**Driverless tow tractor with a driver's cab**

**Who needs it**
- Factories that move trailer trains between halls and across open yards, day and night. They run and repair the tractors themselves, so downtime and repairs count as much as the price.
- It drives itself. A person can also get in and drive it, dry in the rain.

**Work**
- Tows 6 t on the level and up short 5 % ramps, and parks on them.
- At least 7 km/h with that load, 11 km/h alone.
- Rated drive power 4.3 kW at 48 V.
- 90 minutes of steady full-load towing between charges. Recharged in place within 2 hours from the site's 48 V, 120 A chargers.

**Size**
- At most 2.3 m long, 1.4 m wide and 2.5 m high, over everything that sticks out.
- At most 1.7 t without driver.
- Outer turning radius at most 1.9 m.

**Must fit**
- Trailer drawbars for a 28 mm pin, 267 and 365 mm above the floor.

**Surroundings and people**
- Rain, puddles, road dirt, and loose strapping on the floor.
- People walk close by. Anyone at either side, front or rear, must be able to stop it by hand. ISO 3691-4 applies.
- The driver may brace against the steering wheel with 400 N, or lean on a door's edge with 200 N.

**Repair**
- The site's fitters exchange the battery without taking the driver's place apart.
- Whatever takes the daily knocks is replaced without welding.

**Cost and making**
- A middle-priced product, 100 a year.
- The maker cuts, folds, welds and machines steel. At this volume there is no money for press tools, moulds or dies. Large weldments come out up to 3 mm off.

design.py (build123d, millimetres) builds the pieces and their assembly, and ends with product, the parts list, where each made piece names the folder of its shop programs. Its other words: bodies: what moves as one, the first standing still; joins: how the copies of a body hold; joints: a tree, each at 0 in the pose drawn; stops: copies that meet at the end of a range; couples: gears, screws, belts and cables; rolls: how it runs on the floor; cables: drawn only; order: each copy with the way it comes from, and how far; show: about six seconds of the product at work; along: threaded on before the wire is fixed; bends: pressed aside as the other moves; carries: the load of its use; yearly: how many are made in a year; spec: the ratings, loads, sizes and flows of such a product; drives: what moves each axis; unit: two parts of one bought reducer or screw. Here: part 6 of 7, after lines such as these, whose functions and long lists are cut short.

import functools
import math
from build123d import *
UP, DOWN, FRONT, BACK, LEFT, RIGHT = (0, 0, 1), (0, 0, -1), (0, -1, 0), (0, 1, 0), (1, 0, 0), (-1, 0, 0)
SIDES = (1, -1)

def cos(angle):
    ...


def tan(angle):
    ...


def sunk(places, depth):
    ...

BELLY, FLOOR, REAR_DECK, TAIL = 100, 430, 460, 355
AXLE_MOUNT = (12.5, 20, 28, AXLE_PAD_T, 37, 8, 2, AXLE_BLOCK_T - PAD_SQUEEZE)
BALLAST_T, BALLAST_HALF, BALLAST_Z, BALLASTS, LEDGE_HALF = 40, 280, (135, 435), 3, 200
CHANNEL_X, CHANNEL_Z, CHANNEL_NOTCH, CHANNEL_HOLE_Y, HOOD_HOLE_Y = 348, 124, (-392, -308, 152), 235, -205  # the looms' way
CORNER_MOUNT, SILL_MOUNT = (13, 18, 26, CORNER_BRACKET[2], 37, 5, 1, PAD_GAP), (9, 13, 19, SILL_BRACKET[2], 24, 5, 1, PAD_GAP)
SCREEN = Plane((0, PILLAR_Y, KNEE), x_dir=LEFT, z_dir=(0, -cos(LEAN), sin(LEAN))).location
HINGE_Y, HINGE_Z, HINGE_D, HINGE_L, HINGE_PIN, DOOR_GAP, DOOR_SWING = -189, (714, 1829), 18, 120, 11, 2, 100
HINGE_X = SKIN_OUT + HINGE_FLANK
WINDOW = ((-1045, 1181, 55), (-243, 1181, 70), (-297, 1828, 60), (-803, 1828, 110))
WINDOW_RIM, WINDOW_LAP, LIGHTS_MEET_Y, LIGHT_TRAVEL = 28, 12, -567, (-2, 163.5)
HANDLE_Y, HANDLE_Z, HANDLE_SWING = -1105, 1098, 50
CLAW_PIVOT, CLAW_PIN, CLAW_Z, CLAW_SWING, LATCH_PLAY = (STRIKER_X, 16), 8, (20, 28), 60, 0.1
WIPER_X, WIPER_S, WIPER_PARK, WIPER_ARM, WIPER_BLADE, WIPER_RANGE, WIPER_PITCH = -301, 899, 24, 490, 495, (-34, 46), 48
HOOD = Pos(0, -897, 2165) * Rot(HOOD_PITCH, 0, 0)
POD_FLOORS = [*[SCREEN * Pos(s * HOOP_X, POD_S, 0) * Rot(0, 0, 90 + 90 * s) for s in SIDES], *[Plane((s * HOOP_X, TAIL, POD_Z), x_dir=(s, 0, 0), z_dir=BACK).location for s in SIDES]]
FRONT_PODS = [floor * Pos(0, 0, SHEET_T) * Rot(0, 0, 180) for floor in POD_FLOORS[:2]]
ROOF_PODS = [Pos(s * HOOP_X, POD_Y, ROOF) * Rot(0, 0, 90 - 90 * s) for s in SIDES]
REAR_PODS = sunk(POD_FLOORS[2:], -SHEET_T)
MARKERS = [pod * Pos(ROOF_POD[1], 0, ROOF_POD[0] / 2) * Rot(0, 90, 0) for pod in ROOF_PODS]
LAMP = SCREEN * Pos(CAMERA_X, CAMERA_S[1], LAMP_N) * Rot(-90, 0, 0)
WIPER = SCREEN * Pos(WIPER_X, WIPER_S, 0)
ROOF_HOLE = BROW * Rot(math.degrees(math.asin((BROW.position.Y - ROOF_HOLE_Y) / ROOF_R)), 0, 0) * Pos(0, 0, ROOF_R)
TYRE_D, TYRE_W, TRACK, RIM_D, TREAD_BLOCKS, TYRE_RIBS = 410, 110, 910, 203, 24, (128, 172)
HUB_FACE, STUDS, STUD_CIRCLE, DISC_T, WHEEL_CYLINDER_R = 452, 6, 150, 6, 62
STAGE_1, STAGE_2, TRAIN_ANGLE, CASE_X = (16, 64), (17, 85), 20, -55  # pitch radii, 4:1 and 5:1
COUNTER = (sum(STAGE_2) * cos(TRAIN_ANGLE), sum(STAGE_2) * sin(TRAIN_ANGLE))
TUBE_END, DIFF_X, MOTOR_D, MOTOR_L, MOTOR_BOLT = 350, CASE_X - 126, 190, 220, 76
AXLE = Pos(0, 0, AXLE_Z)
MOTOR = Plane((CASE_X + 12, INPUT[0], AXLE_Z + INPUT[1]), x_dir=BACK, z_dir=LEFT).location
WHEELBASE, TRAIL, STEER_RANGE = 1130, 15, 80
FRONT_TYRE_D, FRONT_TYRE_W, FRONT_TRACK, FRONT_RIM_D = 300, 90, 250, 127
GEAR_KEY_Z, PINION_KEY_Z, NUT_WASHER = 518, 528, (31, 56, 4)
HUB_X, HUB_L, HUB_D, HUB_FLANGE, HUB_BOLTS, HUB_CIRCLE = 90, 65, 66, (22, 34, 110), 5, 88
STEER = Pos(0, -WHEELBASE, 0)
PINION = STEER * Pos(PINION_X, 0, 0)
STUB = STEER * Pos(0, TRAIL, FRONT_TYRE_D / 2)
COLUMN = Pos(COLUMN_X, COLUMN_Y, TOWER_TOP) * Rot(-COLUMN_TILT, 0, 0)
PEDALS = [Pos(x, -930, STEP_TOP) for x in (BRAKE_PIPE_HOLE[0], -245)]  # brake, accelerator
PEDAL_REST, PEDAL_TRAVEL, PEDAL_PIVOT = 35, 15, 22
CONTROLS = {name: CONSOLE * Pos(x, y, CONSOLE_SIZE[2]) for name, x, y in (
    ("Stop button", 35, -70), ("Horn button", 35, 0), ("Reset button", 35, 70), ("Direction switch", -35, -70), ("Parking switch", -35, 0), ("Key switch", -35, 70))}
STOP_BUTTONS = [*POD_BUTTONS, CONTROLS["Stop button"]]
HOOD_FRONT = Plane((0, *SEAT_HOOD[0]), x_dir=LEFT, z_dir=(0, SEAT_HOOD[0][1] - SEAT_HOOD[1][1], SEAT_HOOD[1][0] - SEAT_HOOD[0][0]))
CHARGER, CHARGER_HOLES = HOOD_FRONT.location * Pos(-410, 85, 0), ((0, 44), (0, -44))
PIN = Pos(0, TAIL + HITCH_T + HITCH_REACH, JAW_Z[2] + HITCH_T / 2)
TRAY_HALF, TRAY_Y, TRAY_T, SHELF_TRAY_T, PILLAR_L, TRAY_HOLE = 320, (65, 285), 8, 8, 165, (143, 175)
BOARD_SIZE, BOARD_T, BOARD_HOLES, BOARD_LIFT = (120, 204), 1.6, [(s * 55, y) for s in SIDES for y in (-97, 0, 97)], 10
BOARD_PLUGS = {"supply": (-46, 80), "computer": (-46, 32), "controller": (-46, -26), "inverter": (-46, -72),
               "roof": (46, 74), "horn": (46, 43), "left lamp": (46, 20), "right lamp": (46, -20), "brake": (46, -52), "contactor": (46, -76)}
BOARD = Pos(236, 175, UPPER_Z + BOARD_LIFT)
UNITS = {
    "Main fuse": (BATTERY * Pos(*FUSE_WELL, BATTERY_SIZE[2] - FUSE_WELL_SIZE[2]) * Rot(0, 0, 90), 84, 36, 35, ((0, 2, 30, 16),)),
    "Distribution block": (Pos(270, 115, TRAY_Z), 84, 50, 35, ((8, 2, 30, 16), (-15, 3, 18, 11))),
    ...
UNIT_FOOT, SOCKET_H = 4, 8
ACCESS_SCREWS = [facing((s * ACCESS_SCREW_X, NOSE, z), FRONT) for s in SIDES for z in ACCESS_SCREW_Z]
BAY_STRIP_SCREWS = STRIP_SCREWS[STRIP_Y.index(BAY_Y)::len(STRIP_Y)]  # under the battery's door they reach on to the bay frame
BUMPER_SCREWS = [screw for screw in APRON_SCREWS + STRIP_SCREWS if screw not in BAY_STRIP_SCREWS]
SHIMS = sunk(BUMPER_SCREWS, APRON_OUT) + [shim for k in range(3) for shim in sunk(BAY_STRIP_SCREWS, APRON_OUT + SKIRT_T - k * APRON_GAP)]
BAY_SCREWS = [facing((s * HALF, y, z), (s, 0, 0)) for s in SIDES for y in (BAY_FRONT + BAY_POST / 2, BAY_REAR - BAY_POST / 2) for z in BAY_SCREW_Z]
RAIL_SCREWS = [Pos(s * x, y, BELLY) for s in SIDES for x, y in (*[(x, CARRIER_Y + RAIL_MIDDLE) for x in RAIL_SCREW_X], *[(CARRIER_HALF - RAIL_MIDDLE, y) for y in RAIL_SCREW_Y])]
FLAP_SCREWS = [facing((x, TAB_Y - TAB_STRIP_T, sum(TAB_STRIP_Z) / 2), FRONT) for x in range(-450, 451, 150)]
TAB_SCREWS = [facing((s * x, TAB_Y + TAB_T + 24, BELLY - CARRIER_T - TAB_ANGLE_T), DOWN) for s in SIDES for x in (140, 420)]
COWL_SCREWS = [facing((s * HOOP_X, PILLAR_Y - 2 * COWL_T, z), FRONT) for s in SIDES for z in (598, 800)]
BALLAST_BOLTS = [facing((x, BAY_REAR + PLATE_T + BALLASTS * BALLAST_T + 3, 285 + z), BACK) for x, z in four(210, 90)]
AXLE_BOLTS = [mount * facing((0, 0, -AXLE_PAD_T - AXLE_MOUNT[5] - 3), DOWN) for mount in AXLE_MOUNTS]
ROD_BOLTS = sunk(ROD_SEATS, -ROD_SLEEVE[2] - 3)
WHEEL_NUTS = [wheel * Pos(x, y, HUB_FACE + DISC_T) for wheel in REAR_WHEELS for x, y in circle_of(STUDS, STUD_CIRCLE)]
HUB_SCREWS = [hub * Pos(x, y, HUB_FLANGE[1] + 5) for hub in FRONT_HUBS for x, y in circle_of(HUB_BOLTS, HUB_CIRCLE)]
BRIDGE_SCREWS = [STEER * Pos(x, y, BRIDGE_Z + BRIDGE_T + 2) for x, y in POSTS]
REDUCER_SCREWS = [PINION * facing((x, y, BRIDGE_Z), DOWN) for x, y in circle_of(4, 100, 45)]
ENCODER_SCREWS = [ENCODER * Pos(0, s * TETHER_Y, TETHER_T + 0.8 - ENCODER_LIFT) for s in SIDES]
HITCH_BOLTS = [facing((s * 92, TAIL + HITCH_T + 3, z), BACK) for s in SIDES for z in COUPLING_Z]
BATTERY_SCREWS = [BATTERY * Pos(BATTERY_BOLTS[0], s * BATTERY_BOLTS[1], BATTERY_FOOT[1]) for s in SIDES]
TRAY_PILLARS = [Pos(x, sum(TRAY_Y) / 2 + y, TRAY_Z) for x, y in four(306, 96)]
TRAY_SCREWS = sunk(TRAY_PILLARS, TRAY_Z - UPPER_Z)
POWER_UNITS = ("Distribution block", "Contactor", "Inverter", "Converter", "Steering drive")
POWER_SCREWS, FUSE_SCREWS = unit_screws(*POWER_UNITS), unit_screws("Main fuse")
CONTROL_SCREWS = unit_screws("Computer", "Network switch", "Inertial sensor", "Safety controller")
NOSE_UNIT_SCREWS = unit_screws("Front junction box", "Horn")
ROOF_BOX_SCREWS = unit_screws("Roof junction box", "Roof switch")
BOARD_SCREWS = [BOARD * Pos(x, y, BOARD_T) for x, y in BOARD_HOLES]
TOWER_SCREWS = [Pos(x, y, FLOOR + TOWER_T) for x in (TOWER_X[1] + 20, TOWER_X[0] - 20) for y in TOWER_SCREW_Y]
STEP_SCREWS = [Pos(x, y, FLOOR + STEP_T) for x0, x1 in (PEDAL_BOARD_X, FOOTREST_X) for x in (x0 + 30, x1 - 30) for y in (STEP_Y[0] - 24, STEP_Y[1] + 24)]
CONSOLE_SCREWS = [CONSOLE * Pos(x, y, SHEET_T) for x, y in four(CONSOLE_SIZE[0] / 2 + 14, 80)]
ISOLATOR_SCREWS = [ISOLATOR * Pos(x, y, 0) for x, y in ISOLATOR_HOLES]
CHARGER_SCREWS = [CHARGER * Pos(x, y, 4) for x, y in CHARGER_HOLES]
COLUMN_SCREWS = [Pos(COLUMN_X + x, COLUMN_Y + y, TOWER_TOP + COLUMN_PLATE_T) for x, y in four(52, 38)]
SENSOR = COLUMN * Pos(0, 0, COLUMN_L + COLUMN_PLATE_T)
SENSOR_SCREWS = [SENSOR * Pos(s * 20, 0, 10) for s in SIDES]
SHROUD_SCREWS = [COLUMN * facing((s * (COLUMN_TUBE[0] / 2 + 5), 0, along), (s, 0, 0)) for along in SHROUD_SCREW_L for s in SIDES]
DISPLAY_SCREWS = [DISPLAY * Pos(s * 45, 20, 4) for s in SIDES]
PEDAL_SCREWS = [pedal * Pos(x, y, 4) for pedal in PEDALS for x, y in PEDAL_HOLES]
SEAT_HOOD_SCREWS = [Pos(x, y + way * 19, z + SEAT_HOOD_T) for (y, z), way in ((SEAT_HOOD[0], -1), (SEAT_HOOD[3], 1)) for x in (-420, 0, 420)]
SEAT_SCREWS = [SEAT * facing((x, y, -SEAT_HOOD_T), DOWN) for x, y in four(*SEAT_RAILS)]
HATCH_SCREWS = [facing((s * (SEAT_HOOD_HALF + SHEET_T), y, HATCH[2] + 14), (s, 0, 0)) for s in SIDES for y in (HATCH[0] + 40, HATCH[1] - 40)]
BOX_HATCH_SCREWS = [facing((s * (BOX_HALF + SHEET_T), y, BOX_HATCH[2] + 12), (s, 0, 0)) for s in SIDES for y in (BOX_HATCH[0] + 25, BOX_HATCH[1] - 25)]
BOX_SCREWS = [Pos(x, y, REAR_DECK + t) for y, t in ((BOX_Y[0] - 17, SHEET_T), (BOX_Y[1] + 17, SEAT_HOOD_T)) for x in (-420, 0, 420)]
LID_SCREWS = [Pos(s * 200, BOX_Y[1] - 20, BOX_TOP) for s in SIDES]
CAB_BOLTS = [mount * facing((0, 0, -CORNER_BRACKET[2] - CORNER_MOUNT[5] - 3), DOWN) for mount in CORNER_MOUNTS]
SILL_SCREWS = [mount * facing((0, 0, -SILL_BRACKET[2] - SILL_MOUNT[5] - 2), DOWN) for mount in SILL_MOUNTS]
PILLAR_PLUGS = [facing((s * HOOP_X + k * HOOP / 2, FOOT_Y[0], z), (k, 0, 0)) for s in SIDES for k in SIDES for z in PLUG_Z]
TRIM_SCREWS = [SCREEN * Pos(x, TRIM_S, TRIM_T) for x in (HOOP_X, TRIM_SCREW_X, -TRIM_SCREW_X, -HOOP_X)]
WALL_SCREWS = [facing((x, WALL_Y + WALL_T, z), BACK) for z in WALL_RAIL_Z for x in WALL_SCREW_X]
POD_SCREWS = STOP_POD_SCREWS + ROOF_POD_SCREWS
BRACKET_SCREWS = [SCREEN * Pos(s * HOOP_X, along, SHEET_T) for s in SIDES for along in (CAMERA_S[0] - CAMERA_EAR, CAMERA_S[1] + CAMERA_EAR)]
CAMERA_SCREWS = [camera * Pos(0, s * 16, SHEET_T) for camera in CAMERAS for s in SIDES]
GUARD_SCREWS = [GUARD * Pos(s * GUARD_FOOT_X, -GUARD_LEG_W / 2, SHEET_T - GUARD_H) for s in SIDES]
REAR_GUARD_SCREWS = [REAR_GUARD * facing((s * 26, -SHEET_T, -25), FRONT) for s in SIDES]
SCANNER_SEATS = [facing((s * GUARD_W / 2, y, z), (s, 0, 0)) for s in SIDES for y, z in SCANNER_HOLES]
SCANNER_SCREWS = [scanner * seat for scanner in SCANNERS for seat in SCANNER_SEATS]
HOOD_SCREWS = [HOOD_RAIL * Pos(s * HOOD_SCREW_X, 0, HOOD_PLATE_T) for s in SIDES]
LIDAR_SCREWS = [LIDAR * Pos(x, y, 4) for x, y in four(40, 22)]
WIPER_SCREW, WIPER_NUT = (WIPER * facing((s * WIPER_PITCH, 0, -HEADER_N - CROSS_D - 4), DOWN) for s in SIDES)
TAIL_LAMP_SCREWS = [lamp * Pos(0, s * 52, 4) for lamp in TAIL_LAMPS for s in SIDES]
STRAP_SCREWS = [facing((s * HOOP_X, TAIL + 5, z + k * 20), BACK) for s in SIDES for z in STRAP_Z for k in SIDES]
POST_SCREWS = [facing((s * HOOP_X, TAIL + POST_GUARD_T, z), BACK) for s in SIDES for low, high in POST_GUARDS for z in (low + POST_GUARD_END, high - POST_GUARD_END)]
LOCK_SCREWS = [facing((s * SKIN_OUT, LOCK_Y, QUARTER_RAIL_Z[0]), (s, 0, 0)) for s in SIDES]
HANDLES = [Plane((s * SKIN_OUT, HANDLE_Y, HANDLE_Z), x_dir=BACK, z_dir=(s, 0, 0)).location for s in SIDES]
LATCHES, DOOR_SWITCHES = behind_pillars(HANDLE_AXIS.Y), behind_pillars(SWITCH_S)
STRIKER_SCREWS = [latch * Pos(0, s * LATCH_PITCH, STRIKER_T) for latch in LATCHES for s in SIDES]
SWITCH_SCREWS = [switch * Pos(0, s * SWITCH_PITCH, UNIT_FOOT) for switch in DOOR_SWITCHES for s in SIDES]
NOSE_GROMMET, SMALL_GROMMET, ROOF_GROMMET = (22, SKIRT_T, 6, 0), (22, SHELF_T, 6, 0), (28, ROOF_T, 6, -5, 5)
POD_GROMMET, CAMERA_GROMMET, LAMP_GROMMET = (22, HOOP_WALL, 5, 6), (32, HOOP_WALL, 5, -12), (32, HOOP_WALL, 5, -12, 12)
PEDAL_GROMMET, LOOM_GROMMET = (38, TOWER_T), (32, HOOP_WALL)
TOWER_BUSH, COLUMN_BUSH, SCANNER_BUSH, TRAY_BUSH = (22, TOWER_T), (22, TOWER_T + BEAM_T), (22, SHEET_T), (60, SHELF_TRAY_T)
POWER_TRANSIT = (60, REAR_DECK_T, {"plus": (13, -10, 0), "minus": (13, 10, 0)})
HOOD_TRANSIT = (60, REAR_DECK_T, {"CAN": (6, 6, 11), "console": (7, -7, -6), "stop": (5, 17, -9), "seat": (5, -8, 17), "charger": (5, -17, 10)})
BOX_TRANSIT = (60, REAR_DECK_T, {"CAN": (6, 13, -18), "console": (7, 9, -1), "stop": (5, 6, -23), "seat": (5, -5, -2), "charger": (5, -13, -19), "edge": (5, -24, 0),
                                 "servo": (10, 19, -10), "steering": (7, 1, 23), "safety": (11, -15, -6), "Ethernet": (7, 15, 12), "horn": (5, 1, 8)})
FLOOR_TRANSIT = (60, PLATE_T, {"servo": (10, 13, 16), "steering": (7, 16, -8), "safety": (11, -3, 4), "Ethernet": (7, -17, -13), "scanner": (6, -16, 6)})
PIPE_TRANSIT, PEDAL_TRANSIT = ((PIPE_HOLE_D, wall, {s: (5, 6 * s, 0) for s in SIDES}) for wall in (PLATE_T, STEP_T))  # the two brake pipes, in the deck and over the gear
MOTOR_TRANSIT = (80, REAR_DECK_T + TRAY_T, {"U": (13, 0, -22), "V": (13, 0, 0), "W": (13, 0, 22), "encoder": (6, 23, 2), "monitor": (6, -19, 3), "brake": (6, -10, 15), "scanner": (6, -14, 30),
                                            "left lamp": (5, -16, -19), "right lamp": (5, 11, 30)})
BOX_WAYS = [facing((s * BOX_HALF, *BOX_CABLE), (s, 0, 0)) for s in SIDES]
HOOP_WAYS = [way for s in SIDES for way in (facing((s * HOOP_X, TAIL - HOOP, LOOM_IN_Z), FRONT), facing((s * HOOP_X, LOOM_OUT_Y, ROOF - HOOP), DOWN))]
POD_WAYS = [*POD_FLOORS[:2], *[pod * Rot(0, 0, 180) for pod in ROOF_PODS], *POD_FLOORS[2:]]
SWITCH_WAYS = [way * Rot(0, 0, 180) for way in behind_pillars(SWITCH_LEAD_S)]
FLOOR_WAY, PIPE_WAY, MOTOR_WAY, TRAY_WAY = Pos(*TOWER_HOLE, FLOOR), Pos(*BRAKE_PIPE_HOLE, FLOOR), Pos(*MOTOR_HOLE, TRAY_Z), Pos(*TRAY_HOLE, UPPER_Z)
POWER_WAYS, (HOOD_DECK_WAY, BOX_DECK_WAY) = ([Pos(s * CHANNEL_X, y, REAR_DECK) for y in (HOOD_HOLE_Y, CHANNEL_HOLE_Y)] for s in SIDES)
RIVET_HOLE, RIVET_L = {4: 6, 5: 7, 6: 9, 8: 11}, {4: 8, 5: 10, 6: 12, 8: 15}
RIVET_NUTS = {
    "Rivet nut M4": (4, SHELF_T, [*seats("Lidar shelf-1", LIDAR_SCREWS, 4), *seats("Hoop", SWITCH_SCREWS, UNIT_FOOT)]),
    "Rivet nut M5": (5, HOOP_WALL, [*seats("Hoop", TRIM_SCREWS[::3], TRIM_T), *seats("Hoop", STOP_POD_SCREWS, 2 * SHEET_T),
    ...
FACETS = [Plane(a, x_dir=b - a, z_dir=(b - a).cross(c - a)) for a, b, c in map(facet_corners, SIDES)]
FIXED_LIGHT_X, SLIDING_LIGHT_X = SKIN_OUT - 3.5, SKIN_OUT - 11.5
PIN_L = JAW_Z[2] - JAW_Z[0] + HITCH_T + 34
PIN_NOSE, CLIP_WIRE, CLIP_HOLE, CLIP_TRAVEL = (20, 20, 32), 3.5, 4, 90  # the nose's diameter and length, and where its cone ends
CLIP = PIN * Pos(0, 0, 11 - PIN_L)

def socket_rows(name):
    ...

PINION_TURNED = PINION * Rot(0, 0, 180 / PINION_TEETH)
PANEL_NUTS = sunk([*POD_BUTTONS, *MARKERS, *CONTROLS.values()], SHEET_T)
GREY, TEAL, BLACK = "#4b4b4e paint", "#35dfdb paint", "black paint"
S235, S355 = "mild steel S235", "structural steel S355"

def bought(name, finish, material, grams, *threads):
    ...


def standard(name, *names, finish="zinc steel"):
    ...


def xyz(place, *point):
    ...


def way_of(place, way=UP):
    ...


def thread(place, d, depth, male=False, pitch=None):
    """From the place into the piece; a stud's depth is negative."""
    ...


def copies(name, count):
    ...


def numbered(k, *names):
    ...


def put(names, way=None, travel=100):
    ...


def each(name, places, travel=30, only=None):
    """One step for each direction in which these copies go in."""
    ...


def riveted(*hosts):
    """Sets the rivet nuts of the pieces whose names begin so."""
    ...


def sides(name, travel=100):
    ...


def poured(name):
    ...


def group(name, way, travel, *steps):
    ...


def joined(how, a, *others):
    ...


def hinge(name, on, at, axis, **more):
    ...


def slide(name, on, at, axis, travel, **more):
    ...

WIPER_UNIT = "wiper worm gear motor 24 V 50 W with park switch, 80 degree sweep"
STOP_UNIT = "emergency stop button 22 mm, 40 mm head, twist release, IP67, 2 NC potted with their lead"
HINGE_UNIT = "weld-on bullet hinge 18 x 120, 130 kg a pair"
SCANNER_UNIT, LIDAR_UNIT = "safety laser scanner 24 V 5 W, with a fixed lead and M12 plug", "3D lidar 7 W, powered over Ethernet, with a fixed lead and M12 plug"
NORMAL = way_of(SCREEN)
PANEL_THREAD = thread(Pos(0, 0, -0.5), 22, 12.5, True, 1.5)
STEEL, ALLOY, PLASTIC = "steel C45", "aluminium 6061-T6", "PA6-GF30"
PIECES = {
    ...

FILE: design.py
    "Hinge socket half": bought(HINGE_UNIT, GREY, S235, 82),
    "Hinge ring": bought(HINGE_UNIT, "brass", "brass", 2.7),
    "Strap leaf": bought("cranked strap hinge 75 high, one leaf to weld", GREY, S235, 310),
    "Strap base": bought("cranked strap hinge 75 high, one leaf to weld", GREY, S235, 230),
    "Scanner": bought(SCANNER_UNIT, "black plastic", ALLOY, 380, *[thread(seat, 4, 9.9) for seat in sunk(SCANNER_SEATS, 2.1)]),
    "Scanner optics": bought(SCANNER_UNIT, "#4a1618 plastic", "PC", 70),
    "Lidar": bought(LIDAR_UNIT, "aluminium", ALLOY, 240),
    "Lidar dome": bought(LIDAR_UNIT, "#2a7fc0 plastic", "PC", 25),
    "Antenna": bought("Wi-Fi and 5G puck antenna, stud M16", "black plastic", PLASTIC, 90, thread(Pos(), 16, 16, True)),
    "Stop button body": bought(STOP_UNIT, "red plastic", "PA6", 18, PANEL_THREAD),
    "Stop button head": bought(STOP_UNIT, "red plastic", "PA6", 14),
    "Stop button contacts": bought(STOP_UNIT, "grey plastic", "PA6", 55),
    "Marker lamp": bought("LED marker lamp 24 V 2 W, 22 mm stem", "red plastic", "PC", 50, PANEL_THREAD),
    "Panel nut": bought("fixing ring M22 x 1.5", "grey plastic", "PA6", 4, thread(Pos(), 22, 6, pitch=1.5)),
    "Camera": bought("obstacle camera 2 W, powered over Ethernet", "black plastic", ALLOY, 45, *[thread(Pos(0, s * 16, 0), 3, 8) for s in SIDES]),
    "Work lamp": bought("LED work lamp 24 V 18 W on a hollow stud", GREY, ALLOY, 520, thread(Pos(), 10, 12, True)),
    "Tail lamp": bought("LED tail and stop lamp 24 V, 3 W each", "red plastic", "PC", 90),
    "Wiper motor": bought(WIPER_UNIT, BLACK, ALLOY, 1400),
    "Wiper spindle": bought(WIPER_UNIT, "bright steel", STEEL, 70, thread(Pos(0, 0, 39.5), 5, 13.5)),
    "Wiper seal": bought("push-on sealing collar for a 16 mm wiper bush, EPDM", "black rubber", "rubber EPDM", 2),
    "Wiper arm": bought("sprung wiper arm 490 with blade 500", "#262628 paint", S235, 330),
    "Wiper blade": bought("sprung wiper arm 490 with blade 500", "black rubber", "rubber EPDM", 130),
    **{name: bought(f"rubber grommet for a {hole} mm hole in a {wall} mm wall, EPDM", "black rubber", "rubber EPDM", hole // 4) for name, (hole, wall) in (
        ("Pedal grommet", PEDAL_GROMMET), ("Loom grommet", LOOM_GROMMET))},
    **{name: bought(f"slit sealing grommet for a {hole} mm hole in a {wall} mm wall, {len(places)} x {bore} mm cable, EPDM", "black rubber", "rubber EPDM", hole // 4)
       for name, (hole, wall, bore, *places) in (("Nose grommet", NOSE_GROMMET), ("Small grommet", SMALL_GROMMET), ("Roof grommet", ROOF_GROMMET), ("Pod grommet", POD_GROMMET),
                                                 ("Camera grommet", CAMERA_GROMMET), ("Lamp grommet", LAMP_GROMMET))},
    **{name: bought(f"push-in rubber cable bush for a {hole} mm hole, {wall} long, EPDM", "black rubber", "rubber EPDM", hole * (wall + 4) // 100 + 1) for name, (hole, wall) in (
        ("Tower bush", TOWER_BUSH), ("Column bush", COLUMN_BUSH), ("Scanner bush", SCANNER_BUSH), ("Tray bush", TRAY_BUSH))},
    **{name: bought(f"split cable transit seal IP65 for a {hole} mm hole, {wall} long, with inserts for {len(lanes)} cables, EPDM", "black rubber", "rubber EPDM", hole * hole * (wall + 2) // 1150)
       for name, (hole, wall, lanes) in (("Power transit", POWER_TRANSIT), ("Hood transit", HOOD_TRANSIT), ("Box transit", BOX_TRANSIT), ("Floor transit", FLOOR_TRANSIT), ("Motor transit", MOTOR_TRANSIT),
                                         ("Pipe transit", PIPE_TRANSIT), ("Pedal transit", PEDAL_TRANSIT))},
    **{name: {**bought(f"knurled steel rivet nut M{d} with flush head, grip {wall}", "zinc steel", S235, d * d / 10, thread(Pos(0, 0, 1.2 * d - RIVET_L[d]), d, 1.2 * d)), "set": True}
       for name, (d, wall, _) in RIVET_NUTS.items()},
    "Hitch clip": {**bought("R-clip DIN11024, 3.5 mm wire, for a 20 mm pin", "zinc steel", "spring steel", 14), "flexible": True},
    **{name: bought(f"centre-bonded rubber mount, 60 Shore, for M{bolt} in a {sizes[2]} mm hole, with its sleeve and washer", finish, material, grams)
       for bolt, sizes, names, masses in ((12, AXLE_MOUNT, ("Axle sleeve", "Rebound washer", "Axle washer"), (58, 12, 22)), (12, CORNER_MOUNT, ("Corner sleeve", "Corner bush", "Cab washer"), (13, 7, 22)),
                                          (8, SILL_MOUNT, ("Sill sleeve", "Sill bush", "Sill washer"), (7, 3, 6)))
       for name, (finish, material), grams in zip(names, (("zinc steel", STEEL), ("black rubber", "rubber NR"), ("zinc steel", S235)), masses)},
    "Locknut washer": bought("plain washer ISO7089 M30, 56 x 4", "zinc steel", STEEL, 53),
    "Pinion washer": bought("wide washer M6, 30 x 2", "zinc steel", S235, 10),
    "Wheel washer": bought("large or penny washer ISO7093 M8, 24 x 2, zinc steel", "zinc steel", S235, 6),
    "Wiper washer": bought("large or penny washer ISO7093 M5, 15 x 1.2, zinc steel", "blackened steel", S235, 1.5),
    **standard("ISO4017 M16x140", "Ballast bolt"), **standard("ISO4017 M16x65", "Rod bolt"), **standard("ISO4017 M16x55", "Hitch bolt"), **standard("ISO4017 M12x60", "Axle bolt"), **standard("ISO4017 M12x30", "Cab bolt"),
    **standard("ISO7089 M16", "Ballast washer", "Hitch washer", "Rod washer"), **standard("ISO7089 M4", "Encoder washer"),
    **standard("ISO7089 M10", "Bridge washer"),
    **standard("ISO4026 M4x4", "Encoder set screw"), **standard("ISO4032 M12", "Wheel nut", finish="blackened steel"),
    **standard("ISO4035 M16", "Antenna nut"), **standard("ISO4032 M10", "Lamp nut"), **standard("ISO4032 M6", "Wiper motor nut"),
    **standard("ISO4762 M10x30", "Bridge screw", "Check screw"), **standard("ISO4762 M10x25", "Motor screw", "Battery screw"), **standard("ISO4762 M10x20", "Stop dog"),
    **standard("ISO4762 M8x16", "Rim screw", "Wheel screw"), **standard("ISO4762 M6x20", "Gearmotor screw"), **standard("ISO4762 M6x35", "Union screw"),
    **standard("ISO4762 M6x16", "Pinion screw"), **standard("ISO4762 M5x16", "Sensor screw", "Roof box screw", "Shroud screw"),
    **standard("ISO4762 M5x12", "Control unit screw", "Fuse screw"), **standard("ISO4762 M5x12", "Wiper arm screw", finish="blackened steel"), **standard("ISO4762 M5x10", "Power unit screw", "Nose unit screw"),
    **standard("ISO4762 M4x10", "Encoder screw"), **standard("ISO4762 M3x16", "Board screw"),
    **{name: {"bought": f"ISO7380 {size}", "finish": "blackened steel"} for size, names in {
        "M8x40": ["Lock screw"], "M8x30": ["Sill screw"], "M8x25": ["Column screw"], "M8x20": ["Step screw"], "M8x16": ["Access screw", "Tray screw", "Tower screw", "Seat screw"],
        "M6x55": ["Wiper motor bolt"], "M6x25": ["Bay strip screw"], "M6x20": ["Lug screw", "Hood screw", "Cowl screw", "Striker screw"],
        "M6x16": ["Wall screw", "Bay screw", "Wiper motor screw", "Apron screw", "Latch screw", "Strap screw", "Post screw"],
        "M6x12": ["Pedal screw", "Seat hood screw", "Lever screw", "Rear bracket screw", "Isolator screw"], "M6x10": ["Box screw", "Tab screw"],
        "M5x16": ["Display screw", "Rail screw", "Flap screw", "Charging socket screw", "Pod screw"],
        "M5x12": ["Console screw", "Tail lamp screw", "Trim screw", "Hatch screw", "Box hatch screw", "Lid screw", "Bracket screw"],
        "M5x10": ["Handle screw"], "M5x8": ["Guard screw"], "M4x12": ["Lidar screw", "Switch screw"], "M4x8": ["Scanner screw"], "M3x6": ["Camera screw"]}.items() for name in names},
}
BODIES = {
    "frame": ["Belly plate-1"],
    "steering": ["Spindle-1", "Fork crown-1", *copies("Fork cheek", 2), "Stub axle-1", "Lower cone-1", "Upper cone-1", *copies("Gear key", 2), "Steering gear-1", "Stop dog-1", "Locknut washer-1", "Locknut-1",
                 "Encoder hub-1", "Encoder set screw-1", *copies("Wheel bearing inner ring", 4), *copies("Hub spacer", 2), *copies("Hub nut", 2)],
    "steering pinion": numbered(1, "Gearmotor shaft", "Pinion key", "Steering pinion", "Pinion washer", "Pinion screw"),
    "differential": ["Differential-1"],
    "countershaft": ["Countershaft-1"],
    "motor rotor": numbered(1, "Motor rotor", "Input shaft", "Brake disc"),
    "steering wheel": numbered(1, "Wheel shaft", "Steering wheel", "Wheel washer", "Wheel screw"),
    "wiper": numbered(1, "Wiper spindle", "Wiper arm", "Wiper blade", "Wiper washer", "Wiper arm screw"),
    "brake pedal": ["Brake treadle-1"],
    "accelerator": ["Accelerator treadle-1"],
    "hitch pin": ["Hitch pin-1"],
    "hitch clip": ["Hitch clip-1"],
}
JOINTS = [
    hinge("steering", "frame", xyz(STEER, 0, 0, FLOOR), UP, range=[-STEER_RANGE, STEER_RANGE]),
    hinge("steering pinion", "frame", xyz(PINION, 0, 0, PINION_KEY_Z), UP),
    hinge("differential", "frame", xyz(AXLE, DIFF_X, 0, 0), LEFT),
    hinge("countershaft", "frame", xyz(AXLE, CASE_X - 55, *COUNTER), LEFT),
    hinge("motor rotor", "frame", xyz(MOTOR), LEFT),
    hinge("steering wheel", "frame", xyz(SENSOR), way_of(SENSOR), holds_by=["Wheel sensor-1", "Wheel shaft-1"]),
    hinge("wiper", "frame", xyz(WIPER), NORMAL, range=list(WIPER_RANGE)),
    hinge("brake pedal", "frame", xyz(PEDALS[0], 0, 0, PEDAL_PIVOT), LEFT, range=[0, PEDAL_TRAVEL], holds_by=["Brake pedal base-1", "Brake treadle-1"]),
    hinge("accelerator", "frame", xyz(PEDALS[1], 0, 0, PEDAL_PIVOT), LEFT, range=[0, PEDAL_TRAVEL], holds_by=["Accelerator base-1", "Accelerator treadle-1"]),
    slide("hitch pin", "frame", xyz(PIN), UP, (0, PIN_L + 5), comes_out=True, holds_by="hand", after={"hitch clip": CLIP_TRAVEL}),
    slide("hitch clip", "hitch pin", xyz(CLIP), RIGHT, (0, CLIP_TRAVEL), comes_out=True),
]
for k, button in enumerate(STOP_BUTTONS, 1):
    BODIES[f"stop button {k}"] = [f"Stop button head-{k}"]
    JOINTS += [slide(f"stop button {k}", "frame", xyz(button, 0, 0, 39), way_of(button, DOWN), (0, 5), holds_by=numbered(k, "Stop button body", "Stop button head"))]
STOPS = []
QUARTER_RAILS, PANES = ("Quarter foot rail", "Quarter rail", "Quarter head rail"), {"Door": "Door skin", "Lower quarter": "Quarter skin", "Upper quarter": "Quarter skin"}
REAR_TRANSITS = [*numbered(1, "Motor transit", "Hood transit", "Box transit"), *copies("Power transit", 2)]
# All welds are MAG fillets, stitched on thin sheet. Polyurethane bonds glass and seals, and closes the seams of roof and rear wall.
# Every screw takes medium thread lock; the bearing nuts have nylon inserts.
JOINS = [
    *joined("weld", "Belly plate-1", "Front bulkhead-1", "Rear bulkhead-1"),
    *joined("weld", "Front bulkhead-1", "Battery ledge-1"), *joined("weld", "Rear bulkhead-1", "Battery ledge-1", "Ballast ledge-1"),
    *joined("weld", "Rod bracket-1", "Rear plate-1", "Rear deck-1"),
    *joined("weld", "Front deck-1", "Front bulkhead-1", "Nose skirt-1", "Head tube-1", *copies("Bridge post", 4), *copies("Stop post", 2)),
    *joined("weld", "Rear deck-1", "Rear bulkhead-1", "Rear plate-1"),
    *joined("weld", "Nose skirt-1", *copies("Access lug", 2), "Corner bracket-1", "Corner bracket-3"),
    *joined("weld", "Fork crown-1", "Spindle-1", *copies("Fork cheek", 2)), *joined("weld", "Stub axle-1", *copies("Fork cheek", 2)),
    *joined("weld", "Hitch plate-1", *copies("Hitch jaw", 3)),
    *joined("weld", "Steering tower-1", "Tower side-1", "Tower beam-1"), *joined("weld", "Column tube-1", "Column foot-1", "Column cap-1"),
    *joined("weld", "Seat hood-1", "Recess panel-1", *copies("Seat hood side", 2)), *joined("weld", "Rear box back-1", *copies("Rear box side", 2)),
    *joined("weld", "Roof-1", "Header-1", *copies("Roof rail", 2), "Lidar shelf-1"),
    *joined("weld", "Bumper carrier-1", "Apron-1", *copies("Apron strip", 2)),
    *joined("weld", "Scanner hood-1", "Hood bracket-1", *copies("Hood cheek", 2)), *joined("weld", "Hood bracket-1", *copies("Hood cheek", 2)),
    *joined("weld", "Scanner guard-1", *copies("Guard leg", 2)),
    *joined("press", "Head tube-1", "Lower cup-1", "Upper cup-1", "Lower seal-1", "Upper seal-1"), *joined("press", "Spindle-1", "Lower cone-1", "Upper cone-1"), *joined("press", "Wiper motor-1", "Wiper seal-1"),
    # The rubber bushes and transit seals are ribbed and go in tight; they are drawn plain, at their holes' size
    *joined("press", "Steering tower-1", "Tower bush-1"), *joined("press", "Tower beam-1", "Column bush-1"), *joined("press", "Rear scanner bracket-1", "Scanner bush-1"),
    *joined("press", "Front deck-1", "Floor transit-1", "Pipe transit-1"), *joined("press", "Pedal board-1", "Pedal transit-1"), *joined("press", "Rear deck-1", *REAR_TRANSITS), *joined("press", "Control tray-1", "Tray bush-1"),
    *[[f"{name}-{k}", host, "crimp"] for name, (_, _, nuts) in RIVET_NUTS.items() for k, (host, _) in enumerate(nuts, 1)],
    *joined("glue", "Screen bead-1", "Screen frame-1", "Windscreen-1"), *joined("glue", "Bumper rail-1", "Contact edge-1"), *joined("glue", "Front deck-1", "Floor mat-1"),
    *joined("glue", "Rear bead-1", "Rear wall-1", "Rear pane-1"),
    *joined("glue", "Screen trim-1", "Cowl seal-1"), *joined("glue", "Roof-1", "Wiper seal-1"), *[[*numbered(k, "Pod floor", "Pod seal"), "glue"] for k in range(1, 5)],
    # The rubber pads are glued on, and the mounts pushed into their holes, before axle and cab go on
    *[[f"{seat}-{k}", rubber, "glue"] for seat, name, count in (("Axle seat", "Axle block", 2), ("Corner bracket", "Corner pad", 4), ("Sill bracket", "Sill pad", 4))
      for k, rubber in enumerate(copies(name, count), 1)],
    *joined("press", "Torque rod-1", *copies("Rod bush", 2)), *[[*numbered(k, "Rod bush", "Rod sleeve"), "press"] for k in (1, 2)],
    *joined("press", "Axle case-1", *copies("Rebound washer", 8)), *[[*numbered(k, f"{name} bracket", f"{name} bush"), "press"] for name in ("Corner", "Sill") for k in range(1, 5)],
]
for k, s, side in ((1, 1, "left"), (2, -1, "right")):
    pair, window = (2 * k - 1, 2 * k), f"{side.title()} window frame-1"
    BODIES[f"{side} wheel"] = [f"{side.title()} half shaft-1", *numbered(k, "Brake drum", "Rear rim", "Rear tyre"), *copies("Wheel nut", k * STUDS)[-STUDS:]]
    BODIES[f"{side} front wheel"] = [*numbered(k, "Front hub", "Front rim", "Front tyre", "Hub cap"), *[f"Wheel bearing outer ring-{n}" for n in pair], *copies("Rim screw", k * HUB_BOLTS)[-HUB_BOLTS:]]
    BODIES[f"{side} door"] = [window, *numbered(k, "Door skin", "Door bow", "Side post", "Door foot rail", "Check arm", "Door pane", "Door bead", "Fixed light", "Handle base", "Latch case"),
                              *[name for n in pair for name in numbered(n, "Hinge socket half", "Handle screw", "Latch screw", "Short rivet nut M6")]]
    BODIES[f"{side} window"] = [f"Sliding light-{k}"]
    BODIES[f"{side} handle"] = numbered(k, "Handle lever", "Inside lever", "Lever screw")
    BODIES[f"{side} claw"] = [f"Latch claw-{k}"]
    JOINTS += [hinge(f"{side} wheel", "frame", xyz(AXLE, s * TRACK / 2, 0, 0), LEFT),
               hinge(f"{side} front wheel", "steering", xyz(STUB, s * FRONT_TRACK / 2, 0, 0), LEFT),
               hinge(f"{side} door", "frame", (s * HINGE_X, HINGE_Y, HINGE_Z[0]), (0, 0, s), range=[0, DOOR_SWING], after={f"{side} handle": HANDLE_SWING, f"{side} claw": CLAW_SWING}),
               hinge(f"{side} handle", f"{side} door", xyz(HANDLES[k - 1]), RIGHT, range=[0, HANDLE_SWING], holds_by=numbered(k, "Handle base", "Handle lever")),
               hinge(f"{side} claw", f"{side} door", xyz(LATCHES[k - 1], *CLAW_PIVOT, CLAW_Z[0]), NORMAL, range=[0, CLAW_SWING], holds_by=numbered(k, "Latch case", "Latch claw")),
               slide(f"{side} window", f"{side} door", (s * SLIDING_LIGHT_X, LIGHTS_MEET_Y, WINDOW[0][1]), FRONT, LIGHT_TRAVEL, holds_by=[window, f"Sliding light-{k}"])]
    STOPS += [{"joint": f"{side} door", "at": DOOR_SWING, "between": numbered(k, "Check arm", "Check buffer")}]
    JOINS += [
        *joined("weld", f"Battery rail-{k}", "Belly plate-1"), *joined("weld", f"Mudguard-{k}", f"Arch wall-{k}"),
        *joined("weld", f"Bay frame-{k}", "Belly plate-1", "Front bulkhead-1", "Rear bulkhead-1", "Front deck-1", "Rear deck-1"),
        *joined("weld", f"Front side-{k}", "Front deck-1", "Front bulkhead-1", f"Sill bracket-{pair[0]}"),
        *joined("weld", f"Rear side-{k}", "Rear deck-1", "Rear bulkhead-1", f"Mudguard-{k}", f"Sill bracket-{pair[1]}", f"Corner bracket-{pair[1]}"),
        *joined("weld", f"Frame rail-{k}", "Rear bulkhead-1", "Rear plate-1", "Rear deck-1", f"Axle seat-{k}"),
        *joined("weld", f"Hoop-{k}", f"Sill-{k}", f"Check lug-{k}", *[f"Cab foot-{n}" for n in pair], "Screen rail-1", "Header-1", "Hood rail-1", *copies("Roof rail", 2), *copies("Wall rail", 3), "Roof-1", "Screen frame-1"),
        *joined("weld", f"Sill-{k}", f"Lock lug-{k}"), *joined("weld", f"Hoop-{k}", f"Pod strap-{k}"), *joined("glue", f"Door seal-{k}", f"Hoop-{k}"), *joined("glue", f"Post seal-{k}", f"Side post-{k + 2}"),
        *joined("weld", f"Side post-{k}", f"Door bow-{k}", f"Door foot rail-{k}"), *joined("weld", f"Door bow-{k}", f"Door foot rail-{k}"),
        *joined("weld", f"Door skin-{k}", *numbered(k, "Door bow", "Side post", "Door foot rail"), *[f"Hinge socket half-{n}" for n in pair]),
        *joined("weld", f"Door bow-{k}", f"Check arm-{k}"), *joined("glue", f"Door skin-{k}", window),
        *joined("weld", f"Quarter skin-{k}", f"Side post-{k + 2}", f"Quarter bow-{k}", *numbered(k, *QUARTER_RAILS), *[name for n in pair for name in numbered(n, "Hinge pin half", "Strap leaf")]),
        *joined("weld", f"Side post-{k + 2}", *numbered(k, "Quarter lug", "Quarter bow", *QUARTER_RAILS)), *joined("weld", f"Quarter bow-{k}", *numbered(k, *QUARTER_RAILS)),
        *[join for name, skin in PANES.items() for join in joined("glue", f"{name} bead-{k}", *numbered(k, skin, f"{name} pane"))],
        *joined("weld", "Cowl-1", *numbered(k, "Cowl facet", "Cowl wing")), *joined("weld", f"Cowl wing-{k}", *numbered(k, "Cowl facet", "Wing strip", "Wing cap")),
        *joined("press", f"Front hub-{k}", f"Hub cap-{k}", *[f"Wheel bearing outer ring-{n}" for n in pair]),
    ]


def front_wheel_steps(k):
    out, inward = (LEFT, RIGHT) if k == 1 else (RIGHT, LEFT)
    rings = [numbered(n, "Wheel bearing inner ring", "Wheel bearing outer ring") for n in (2 * k - 1, 2 * k)]
    return [*group(f"front hub {k}", out, 110, put(f"Front hub-{k}"), put(rings[0], inward, 30), put(f"Hub spacer-{k}", out, 60), put(rings[1], out, 30)),
            put(f"Hub nut-{k}", out, 40), put(numbered(k, "Front rim", "Front tyre"), out, 120),
            *each("Rim screw", HUB_SCREWS, 70, range((k - 1) * HUB_BOLTS, k * HUB_BOLTS)), put(f"Hub cap-{k}", out, 40)]


def cab_side_steps(k):
    out, inward = (LEFT, RIGHT) if k == 1 else (RIGHT, LEFT)
    pair = (2 * k - 1, 2 * k)
    door = group(f"door {k}", inward, 200, put(f"Door skin-{k}"), *[put(name, inward) for name in numbered(k, "Side post", "Door bow", "Door foot rail", "Check arm")])
    return group(
        f"cab side {k}", out, 300, put(f"Quarter skin-{k}"), put(f"Side post-{k + 2}", inward), put(f"Quarter bow-{k}", inward), put(numbered(k, *QUARTER_RAILS), inward),
        put(f"Quarter lug-{k}", UP), *[put(numbered(n, "Strap leaf", "Strap base"), BACK, 150) for n in pair], *door,
        *[put(numbered(n, "Hinge pin half", "Hinge ring", "Hinge socket half"), out) for n in pair], *riveted(f"Door bow-{k}"),
        *[poured(f"{name} bead-{k}") for name in PANES], put([f"{name} pane-{k}" for name in PANES], inward), put(f"Post seal-{k}", inward),
        put([f"{('Left', 'Right')[k - 1]} window frame-1", *numbered(k, "Fixed light", "Sliding light")], out))


def latch_steps(k):
    """On the shut door: the latch goes over its striker, then the handle's square through the latch. What is fitted inside comes in where the cowl is still off."""
    out, pair, back = (LEFT, RIGHT)[k - 1], (2 * k - 1, 2 * k), way_of(LATCHES[k - 1])
    away = [list(Vector(out) * -100), [0, 0, -200], [0, -600, 0]]
    return [{"put": numbered(k, "Latch case", "Latch claw"), "path": [list(Vector(back) * 40), *away]},
            {"put": [f"Latch screw-{n}" for n in pair], "path": [list(Vector(back) * 60), *away]},
            put(numbered(k, "Handle base", "Handle lever"), out), *[{"put": names, "path": away} for names in ([f"Handle screw-{n}" for n in pair], [f"Inside lever-{k}"], [f"Lever screw-{k}"])]]


def pod_steps(name, place, button, fitting, nut_number):
    """The button or lamp goes into its pod first; nut and contacts come in by the open side."""
    out, below = way_of(button), Vector(way_of(place)) * -70
    inside = [list(Vector(out) * -8), list(below)]
    steps = [put(name), put(fitting[:2], out, 50), {"put": [f"Panel nut-{nut_number}"], "path": [list(Vector(out) * (-13 if fitting[2:] else -36)), list(below)]}]
    return group(name, way_of(place), 30, *steps, *[{"put": [block], "path": inside} for block in fitting[2:]])


def camera_steps(k):
    lamp = [put("Work lamp-1", way_of(LAMP), 30), {"put": ["Lamp nut-1"], "path": [way_of(LAMP, (0, 0, -15)), way_of(SCREEN, (0, 0, -70))]}] if k == 1 else []
    return group(f"camera {k}", NORMAL, 40, put(f"Camera bracket-{k}"), *lamp, put(f"Camera-{k}", BACK, 80), *each("Camera screw", CAMERA_SCREWS, 15, (2 * k - 2, 2 * k - 1)))


ORDER = [
    put("Belly plate-1"), put(copies("Battery rail", 2), UP), put("Front bulkhead-1", FRONT), put("Rear bulkhead-1", BACK), put("Front deck-1", UP),
    put("Battery ledge-1", RIGHT), *sides("Bay frame"), put("Ballast ledge-1", BACK), put("Head tube-1", DOWN, 200), put(copies("Bridge post", 4) + copies("Stop post", 2), UP), put("Nose skirt-1", FRONT, 400), put(copies("Access lug", 2), DOWN, 350),
    *sides("Front side"), put(copies("Frame rail", 2), BACK), put(copies("Axle seat", 2), DOWN, 200), put("Rear plate-1", BACK), put("Rear deck-1", UP),
    put("Rod bracket-1", DOWN, 400), *sides("Rear side"), put(copies("Mudguard", 2), DOWN, 400), put(copies("Arch wall", 2), DOWN, 400),
    put([f"{name} bracket-{n}" for name in ("Corner", "Sill") for n in (1, 2)], LEFT), put([f"{name} bracket-{n}" for name in ("Corner", "Sill") for n in (3, 4)], RIGHT),
    put(["Floor transit-1", "Pipe transit-1", *REAR_TRANSITS], DOWN, 30),
    *[{"put": [name], "path": [[0, (BALLASTS - k) * BALLAST_T + 5, 0], [0, 0, -400]]} for k, name in enumerate(copies("Ballast plate", BALLASTS))],
    put(copies("Ballast washer", 4), BACK, 20), *each("Ballast bolt", BALLAST_BOLTS, 145),
    put("Brake union-1", DOWN, 150), put("Union screw-1", BACK, 45), put(copies("Axle block", 2), DOWN, 200),
    *group("rear axle", DOWN, 400,
           put([*numbered(1, "Axle case", "Input shaft", "Countershaft", "Differential", "Left half shaft", "Right half shaft"), *copies("Gear shaft bearing", 4),
                *[name for piece in ("Differential bearing", "Half shaft bearing", "Brake drum", "Brake shoes") for name in copies(piece, 2)]]),
           put(numbered(1, "Motor stator", "Motor rotor", "Brake magnet", "Brake disc", "Motor encoder"), LEFT, 40), {"put": copies("Motor screw", 4), "path": [[305, 0, 0], [0, 250, 0]]},
           *[put(numbered(k, "Axle sleeve", "Rebound washer", "Axle washer"), DOWN, 50) for k in range(1, 9)]),
    *each("Axle bolt", AXLE_BOLTS, 70), {"put": ["Torque rod-1", *copies("Rod bush", 2), *copies("Rod sleeve", 2)], "path": [[-10, 0, 0], [0, 0, -400]]},
    put(copies("Rod washer", 2), RIGHT, 20), *each("Rod bolt", ROD_BOLTS, 70),
    put(numbered(1, "Rear rim", "Rear tyre"), LEFT, 150), put(numbered(2, "Rear rim", "Rear tyre"), RIGHT, 150), *each("Wheel nut", WHEEL_NUTS, 60),
    # The lower seal goes in against its shoulder and keeps the cone in its cup; a sleeve from above backs the cone as the spindle is pressed through it.
    put("Lower cup-1", DOWN), put("Lower cone-1", DOWN), put("Lower seal-1", DOWN), put("Upper cup-1", UP),
    *group("fork", DOWN, 520, put("Stub axle-1"), *sides("Fork cheek", 130), put("Fork crown-1", UP), put("Spindle-1", UP), *front_wheel_steps(1), *front_wheel_steps(2)),
    put("Upper cone-1", UP, 150), put("Upper seal-1", UP, 150), *[{"put": [name], "path": [[6 * s, 0, 0], [0, 0, 100]]} for name, s in zip(copies("Gear key", 2), SIDES)],
    *group("steering gear", UP, 150, put("Steering gear-1"), put("Stop dog-1", DOWN, 30)), put("Locknut washer-1", UP), put("Locknut-1", UP),
    *group("steering motor", UP, 150, put("Bridge plate-1"), put(numbered(1, "Gearmotor case", "Gearmotor shaft"), UP), *each("Gearmotor screw", REDUCER_SCREWS),
           put("Pinion key-1", way_of(PINION_TURNED, LEFT), 15), put("Steering pinion-1", DOWN, 50), put("Pinion washer-1", DOWN, 20), put("Pinion screw-1", DOWN, 30)),
    put(copies("Bridge washer", 4), UP, 20), *each("Bridge screw", BRIDGE_SCREWS, 40), put(numbered(1, "Encoder body", "Encoder hub", "Encoder tether"), UP, 60),
    put(copies("Encoder washer", 2), UP, 20), *each("Encoder screw", ENCODER_SCREWS), put("Encoder set screw-1", FRONT, 30),
    put("Access plate-1", FRONT), put("Nose grommet-1", FRONT, 20), *each("Access screw", ACCESS_SCREWS),
    *group("hitch", BACK, 50, put("Hitch plate-1"), put(copies("Hitch jaw", 3), BACK)), put(copies("Hitch washer", 4), BACK, 20), *each("Hitch bolt", HITCH_BOLTS, 60),
    put("Rear scanner bracket-1", BACK), *each("Rear bracket screw", REAR_GUARD_SCREWS), put("Scanner bush-1", BACK), put(numbered(3, "Scanner", "Scanner optics"), BACK),
    *each("Scanner screw", SCANNER_SCREWS, 15, range(8, 12)), put(copies("Tail lamp", 2), BACK), *each("Tail lamp screw", TAIL_LAMP_SCREWS),
    put("Battery-1", LEFT, 1000), *each("Battery screw", BATTERY_SCREWS), put("Main fuse-1", UP), *each("Fuse screw", FUSE_SCREWS, 60),
    put("Power tray-1", UP), *each("Tray pillar", TRAY_PILLARS), put(numbered(1, *POWER_UNITS), UP, 200), *each("Power unit screw", POWER_SCREWS),
    *group("control tray", UP, 100, put("Control tray-1"), put("Tray bush-1", DOWN, 20)), *each("Tray screw", TRAY_SCREWS), put(numbered(1, "Computer", "Network switch", "Inertial sensor", "Safety controller"), UP),
    *each("Control unit screw", CONTROL_SCREWS), put(copies("Board spacer", 6), UP), put("Relay board-1", UP), *each("Board screw", BOARD_SCREWS),
    put("Front junction box-1", UP, 200), put("Horn-1", DOWN, 350), *each("Nose unit screw", NOSE_UNIT_SCREWS), put("Floor mat-1", UP),
    *group("tower", UP, 420, put("Steering tower-1"), put("Tower beam-1", DOWN, 420), put("Tower side-1", LEFT), *riveted("Steering tower"),
           put("Pedal grommet-1", RIGHT, 20), put(numbered(1, "Tower bush", "Column bush"), DOWN, 30)), *each("Tower screw", TOWER_SCREWS),
    *group("pedal board", UP, 140, put("Pedal board-1"), put("Pedal transit-1", DOWN, 20)), put("Footrest-1", UP, 140), *each("Step screw", STEP_SCREWS), put("Display-1", UP), *each("Display screw", DISPLAY_SCREWS),
    *group("column", UP, 50, put("Column foot-1"), put("Column tube-1", UP), put("Column cap-1", way_of(COLUMN)), *riveted("Column tube")), *each("Column screw", COLUMN_SCREWS),

    put(numbered(1, "Wheel sensor", "Wheel shaft"), way_of(COLUMN)), *each("Sensor screw", SENSOR_SCREWS, 50),
    put("Lower shroud-1", way_of(COLUMN), 560), put("Upper shroud-1", way_of(COLUMN), 320), *each("Shroud screw", SHROUD_SCREWS, 60),
    put("Steering wheel-1", way_of(COLUMN)), put("Wheel washer-1", way_of(COLUMN)), put("Wheel screw-1", way_of(COLUMN)),
    put(numbered(1, "Brake pedal base", "Brake treadle"), UP), put(numbered(1, "Accelerator base", "Accelerator treadle"), UP), *each("Pedal screw", PEDAL_SCREWS),
    *group("seat", UP, 350, put("Seat hood-1"), put("Recess panel-1", way_of(HOOD_FRONT.location, DOWN), 20), *sides("Seat hood side"), *riveted("Seat hood"), *sides("Battery hatch"), *each("Hatch screw", HATCH_SCREWS),
           put(["Small grommet-1", "Loom grommet-7"], UP, 20), put("Isolator-1", DOWN, 70), *each("Isolator screw", ISOLATOR_SCREWS),
           put("Charging socket-1", way_of(CHARGER), 50), *each("Charging socket screw", CHARGER_SCREWS),
           *group("console", UP, 50, put("Console-1"), put(numbered(5, "Stop button body", "Stop button head"), UP, 50), put(numbered(1, *list(CONTROLS)[1:]), UP, 60),
                  put(copies("Panel nut", len(PANEL_NUTS))[-len(CONTROLS):], DOWN, 120), put("Stop button contacts-5", DOWN, 120)), *each("Console screw", CONSOLE_SCREWS),
           put(numbered(1, "Seat base", "Seat cushion", "Seat back"), UP), *each("Seat screw", SEAT_SCREWS)), *each("Seat hood screw", SEAT_HOOD_SCREWS),
    *group("rear box", UP, 320, put("Rear box back-1"), *sides("Rear box side"), *riveted("Rear box"), *sides("Box hatch"), *each("Box hatch screw", BOX_HATCH_SCREWS), *sides("Loom grommet", 15)),
    put("Rear box-1", UP, 320), *each("Box screw", BOX_SCREWS), *each("Lid screw", LID_SCREWS),
    put(copies("Corner pad", 4) + copies("Sill pad", 4), UP),
    *[put(numbered(k, *names), DOWN, 60) for names in (("Corner sleeve", "Corner bush", "Cab washer"), ("Sill sleeve", "Sill bush", "Sill washer")) for k in range(1, 5)],
    *group("cab", UP, 1100, put("Hoop-1"), put("Sill-1", LEFT), put(["Cab foot-1", "Cab foot-2"], DOWN), put("Lock lug-1", UP), put("Check lug-1", RIGHT),
           put([*numbered(1, "Screen rail", "Header", "Hood rail"), *copies("Roof rail", 2), *copies("Wall rail", 3)], RIGHT),
           put("Hoop-2", RIGHT), put("Sill-2", RIGHT), put(["Cab foot-3", "Cab foot-4"], DOWN), put("Lock lug-2", UP), put("Check lug-2", LEFT), *riveted("Hood rail"),
           put("Screen frame-1", NORMAL), put("Roof-1", UP, 450), put("Lidar shelf-1", UP), *sides("Pod strap"),
           *riveted("Hoop", "Sill", "Screen rail", "Header", "Roof rail", "Wall rail", "Lidar shelf"),
           put("Roof grommet-1", way_of(ROOF_HOLE, DOWN), 20), *each("Loom grommet", BOX_WAYS + HOOP_WAYS, 15, range(2, 6)),
           *each("Pod grommet", POD_WAYS + SWITCH_WAYS, 15), put(numbered(1, "Lamp grommet", "Camera grommet"), NORMAL, 15), *each("Pillar plug", PILLAR_PLUGS, 15),
           put(copies("Striker", 2) + copies("Door switch", 2), way_of(SCREEN, DOWN), 50), *each("Striker screw", STRIKER_SCREWS), *each("Switch screw", SWITCH_SCREWS, 40),
           poured("Screen bead-1"), put("Windscreen-1", NORMAL), put("Screen trim-1", NORMAL), *each("Trim screw", TRIM_SCREWS), put("Cowl seal-1", NORMAL), *group("rear wall", BACK, 100, put("Rear wall-1"), poured("Rear bead-1"), put("Rear pane-1", FRONT)), *each("Wall screw", WALL_SCREWS), *sides("Door seal"),
           put(numbered(1, "Roof junction box", "Roof switch"), DOWN), *each("Roof box screw", ROOF_BOX_SCREWS), put("Antenna-1", UP), put("Antenna nut-1", DOWN, 30),
           put(numbered(1, "Wiper motor", "Wiper spindle"), way_of(SCREEN, DOWN), 120), *each("Wiper motor screw", [WIPER_SCREW]),
           put("Wiper motor bolt-1", NORMAL, 60), *each("Wiper motor nut", [WIPER_NUT], 60), put("Wiper seal-1", NORMAL, 50)),
    *each("Cab bolt", CAB_BOLTS, 60), *each("Sill screw", SILL_SCREWS),
    *cab_side_steps(1), *cab_side_steps(2), *each("Strap screw", STRAP_SCREWS), *each("Lock screw", LOCK_SCREWS, 50),
    put(copies("Lower post guard", 2) + copies("Upper post guard", 2), BACK), *each("Post screw", POST_SCREWS),
    *[{"put": [f"{name}-{k}"], "path": [[0, 0, -60], [-100 * s, 0, 0], [0, 0, -925], [0, -1400, 0]]} for k, s in ((1, 1), (2, -1)) for name in ("Lug screw", "Check buffer", "Check screw")],
    *latch_steps(1), *latch_steps(2),
    *group("cowl", FRONT, 150, put("Cowl-1"), put(copies("Cowl wing", 2), BACK), put("Cowl facet-1", FACETS[0].z_dir), put("Cowl facet-2", -FACETS[1].z_dir),
           put(copies("Wing strip", 2), FRONT), put(copies("Wing cap", 2), BACK)), *each("Cowl screw", COWL_SCREWS),
    *group("bumper", DOWN, 200, put("Bumper carrier-1"), put(["Apron-1", *copies("Apron strip", 2)], UP),
           put("Bumper rail-1", DOWN), *each("Rail screw", RAIL_SCREWS), put("Contact edge-1", DOWN),
           *group("tab", DOWN, 60, put("Tab angle-1"), put("Bumper tab-1", FRONT), put("Tab strip-1", FRONT), *each("Flap screw", FLAP_SCREWS)), *each("Tab screw", TAB_SCREWS)),
    *[{"put": [name], "path": [[0, 0, 60], way_of(place, (0, 0, 150))]} for name, place in zip(copies("Apron shim", len(SHIMS)), SHIMS)],
    *each("Apron screw", BUMPER_SCREWS), *each("Bay strip screw", BAY_STRIP_SCREWS), *sides("Bay side"), *each("Bay screw", BAY_SCREWS),
    *group("nose scanner", UP, 60, put("Scanner guard-1"), *sides("Guard leg"), put(numbered(1, "Scanner", "Scanner optics"), DOWN, 150), *each("Scanner screw", SCANNER_SCREWS, 15, range(4))), *each("Guard screw", GUARD_SCREWS),
    put("Small grommet-2", UP, 20), put(numbered(1, "Lidar", "Lidar dome"), UP), *each("Lidar screw", LIDAR_SCREWS),
    *group("hood", way_of(HOOD, FRONT), 100, put("Hood bracket-1"), put("Scanner hood-1", way_of(HOOD, FRONT)), *sides("Hood cheek"),
           put("Small grommet-3", way_of(HOOD, BACK), 20)), *each("Hood screw", HOOD_SCREWS, 25),
    {"put": numbered(2, "Scanner", "Scanner optics"), "path": [way_of(HOOD, (0, 0, -55)), way_of(HOOD, (0, -150, 0))]}, *each("Scanner screw", SCANNER_SCREWS, 15, range(4, 8)),
    *each("Pod floor", POD_FLOORS), *each("Pod seal", POD_FLOORS),
    *[step for n, (name, place) in enumerate(zip(copies("Front pod", 2) + copies("Rear pod", 2), FRONT_PODS + REAR_PODS), 1)
      for step in pod_steps(name, place, STOP_BUTTONS[n - 1], numbered(n, "Stop button body", "Stop button head", "Stop button contacts"), n)],
    *[step for n in (1, 2) for step in pod_steps(f"Roof pod-{n}", ROOF_PODS[n - 1], MARKERS[n - 1], [f"Marker lamp-{n}"], n + 4)], *each("Pod screw", POD_SCREWS, 20),
    *camera_steps(1), *camera_steps(2), *each("Bracket screw", BRACKET_SCREWS, 20),
    put(numbered(1, "Wiper arm", "Wiper blade"), NORMAL), put("Wiper washer-1", NORMAL), put("Wiper arm screw-1", NORMAL), put("Hitch pin-1", UP, PIN_L + 10), put("Hitch clip-1", RIGHT, CLIP_TRAVEL),
]


def cable(d, *corners, finish="black rubber"):
    """Straight runs between corners, bent at 3.6 diameters, or at a corner's fourth number."""
    points = [Vector(*tuple(corner)[:3]) for corner in corners]
    ways = [(b - a).normalized() for a, b in zip(points, points[1:])]
    marks = [(points[0], ways[0])]
    for corner, point, a, b in zip(corners[1:], points[1:], ways, ways[1:]):
        radius, half = (*corner, 3.6 * d)[3], a.get_angle(b) / 2
        marks += [(point - a * radius * tan(half), a), (point + (b - a).normalized() * radius * (1 / cos(half) - 1), (a + b).normalized()), (point + b * radius * tan(half), b)]
    marks += [(points[-1], ways[-1])]
    return {"d": d, "finish": finish, "through": [["frame", [round(v, 2) for v in point], [round(v, 4) for v in way]] for point, way in marks]}


def leave(name, k, z):
    """From a socket of a unit, or a plug on the relay board, straight to that height."""
    if name == "board":
        x, y, top = xyz(BOARD, *BOARD_PLUGS[k], BOARD_T)
    else:
        x, y, top = xyz(UNITS[name][0], *sum(socket_rows(name), [])[k], UNITS[name][3] + SOCKET_H)
    return [(x, y, top), (x, y, z)]


def reach(name, k, z):
    return leave(name, k, z)[::-1]


def via(hole, dx, dy, *heights):
    """An upright run through a hole, so far off its middle."""
    return [(hole[0] + dx, hole[1] + dy, z) for z in heights]


def through(way, seal, name, *heights):
    """An upright run through the cable's own bore in a transit seal."""
    return via(xyz(way), *seal[2][name][1:], *heights)


def channel(name, *heights):
    """Through the rear deck, on the right of the trays."""
    return through(BOX_DECK_WAY, BOX_TRANSIT, name, *heights)


def traction(name, top, rise):
    """From under the seat along the left side, behind the arch's wall, and up into the rear box."""
    return [*through(POWER_WAYS[0], POWER_TRANSIT, name, top, TRACTION_Z), *through(POWER_WAYS[1], POWER_TRANSIT, name, TRACTION_Z, rise)]


def from_hood(name, top, z, rise):
    """From under the seat down through the rear deck, and up again in the rear box."""
    return [*through(HOOD_DECK_WAY, HOOD_TRANSIT, name, top, z), *channel(name, z, rise)]


def to_nose(name, top, z, x):
    """From the rear box under the battery, and up under the front deck."""
    return [*channel(name, top, z), (x, -150, z), (x, -200, CHANNEL_Z), (x, NOSE_LOOM_Y, CHANNEL_Z), (x, NOSE_LOOM_Y, NOSE_LOOM_Z)]


def into_tower(name, top, z, x, rise):
    return [*to_nose(name, top, z, x), *through(FLOOR_WAY, FLOOR_TRANSIT, name, NOSE_LOOM_Z, rise)]


def to_motor(name, lane, top, z, low):
    """From the control tray down through both trays."""
    return [*via(TRAY_HOLE, *lane, top, z), *through(MOTOR_WAY, MOTOR_TRANSIT, name, z, low)]
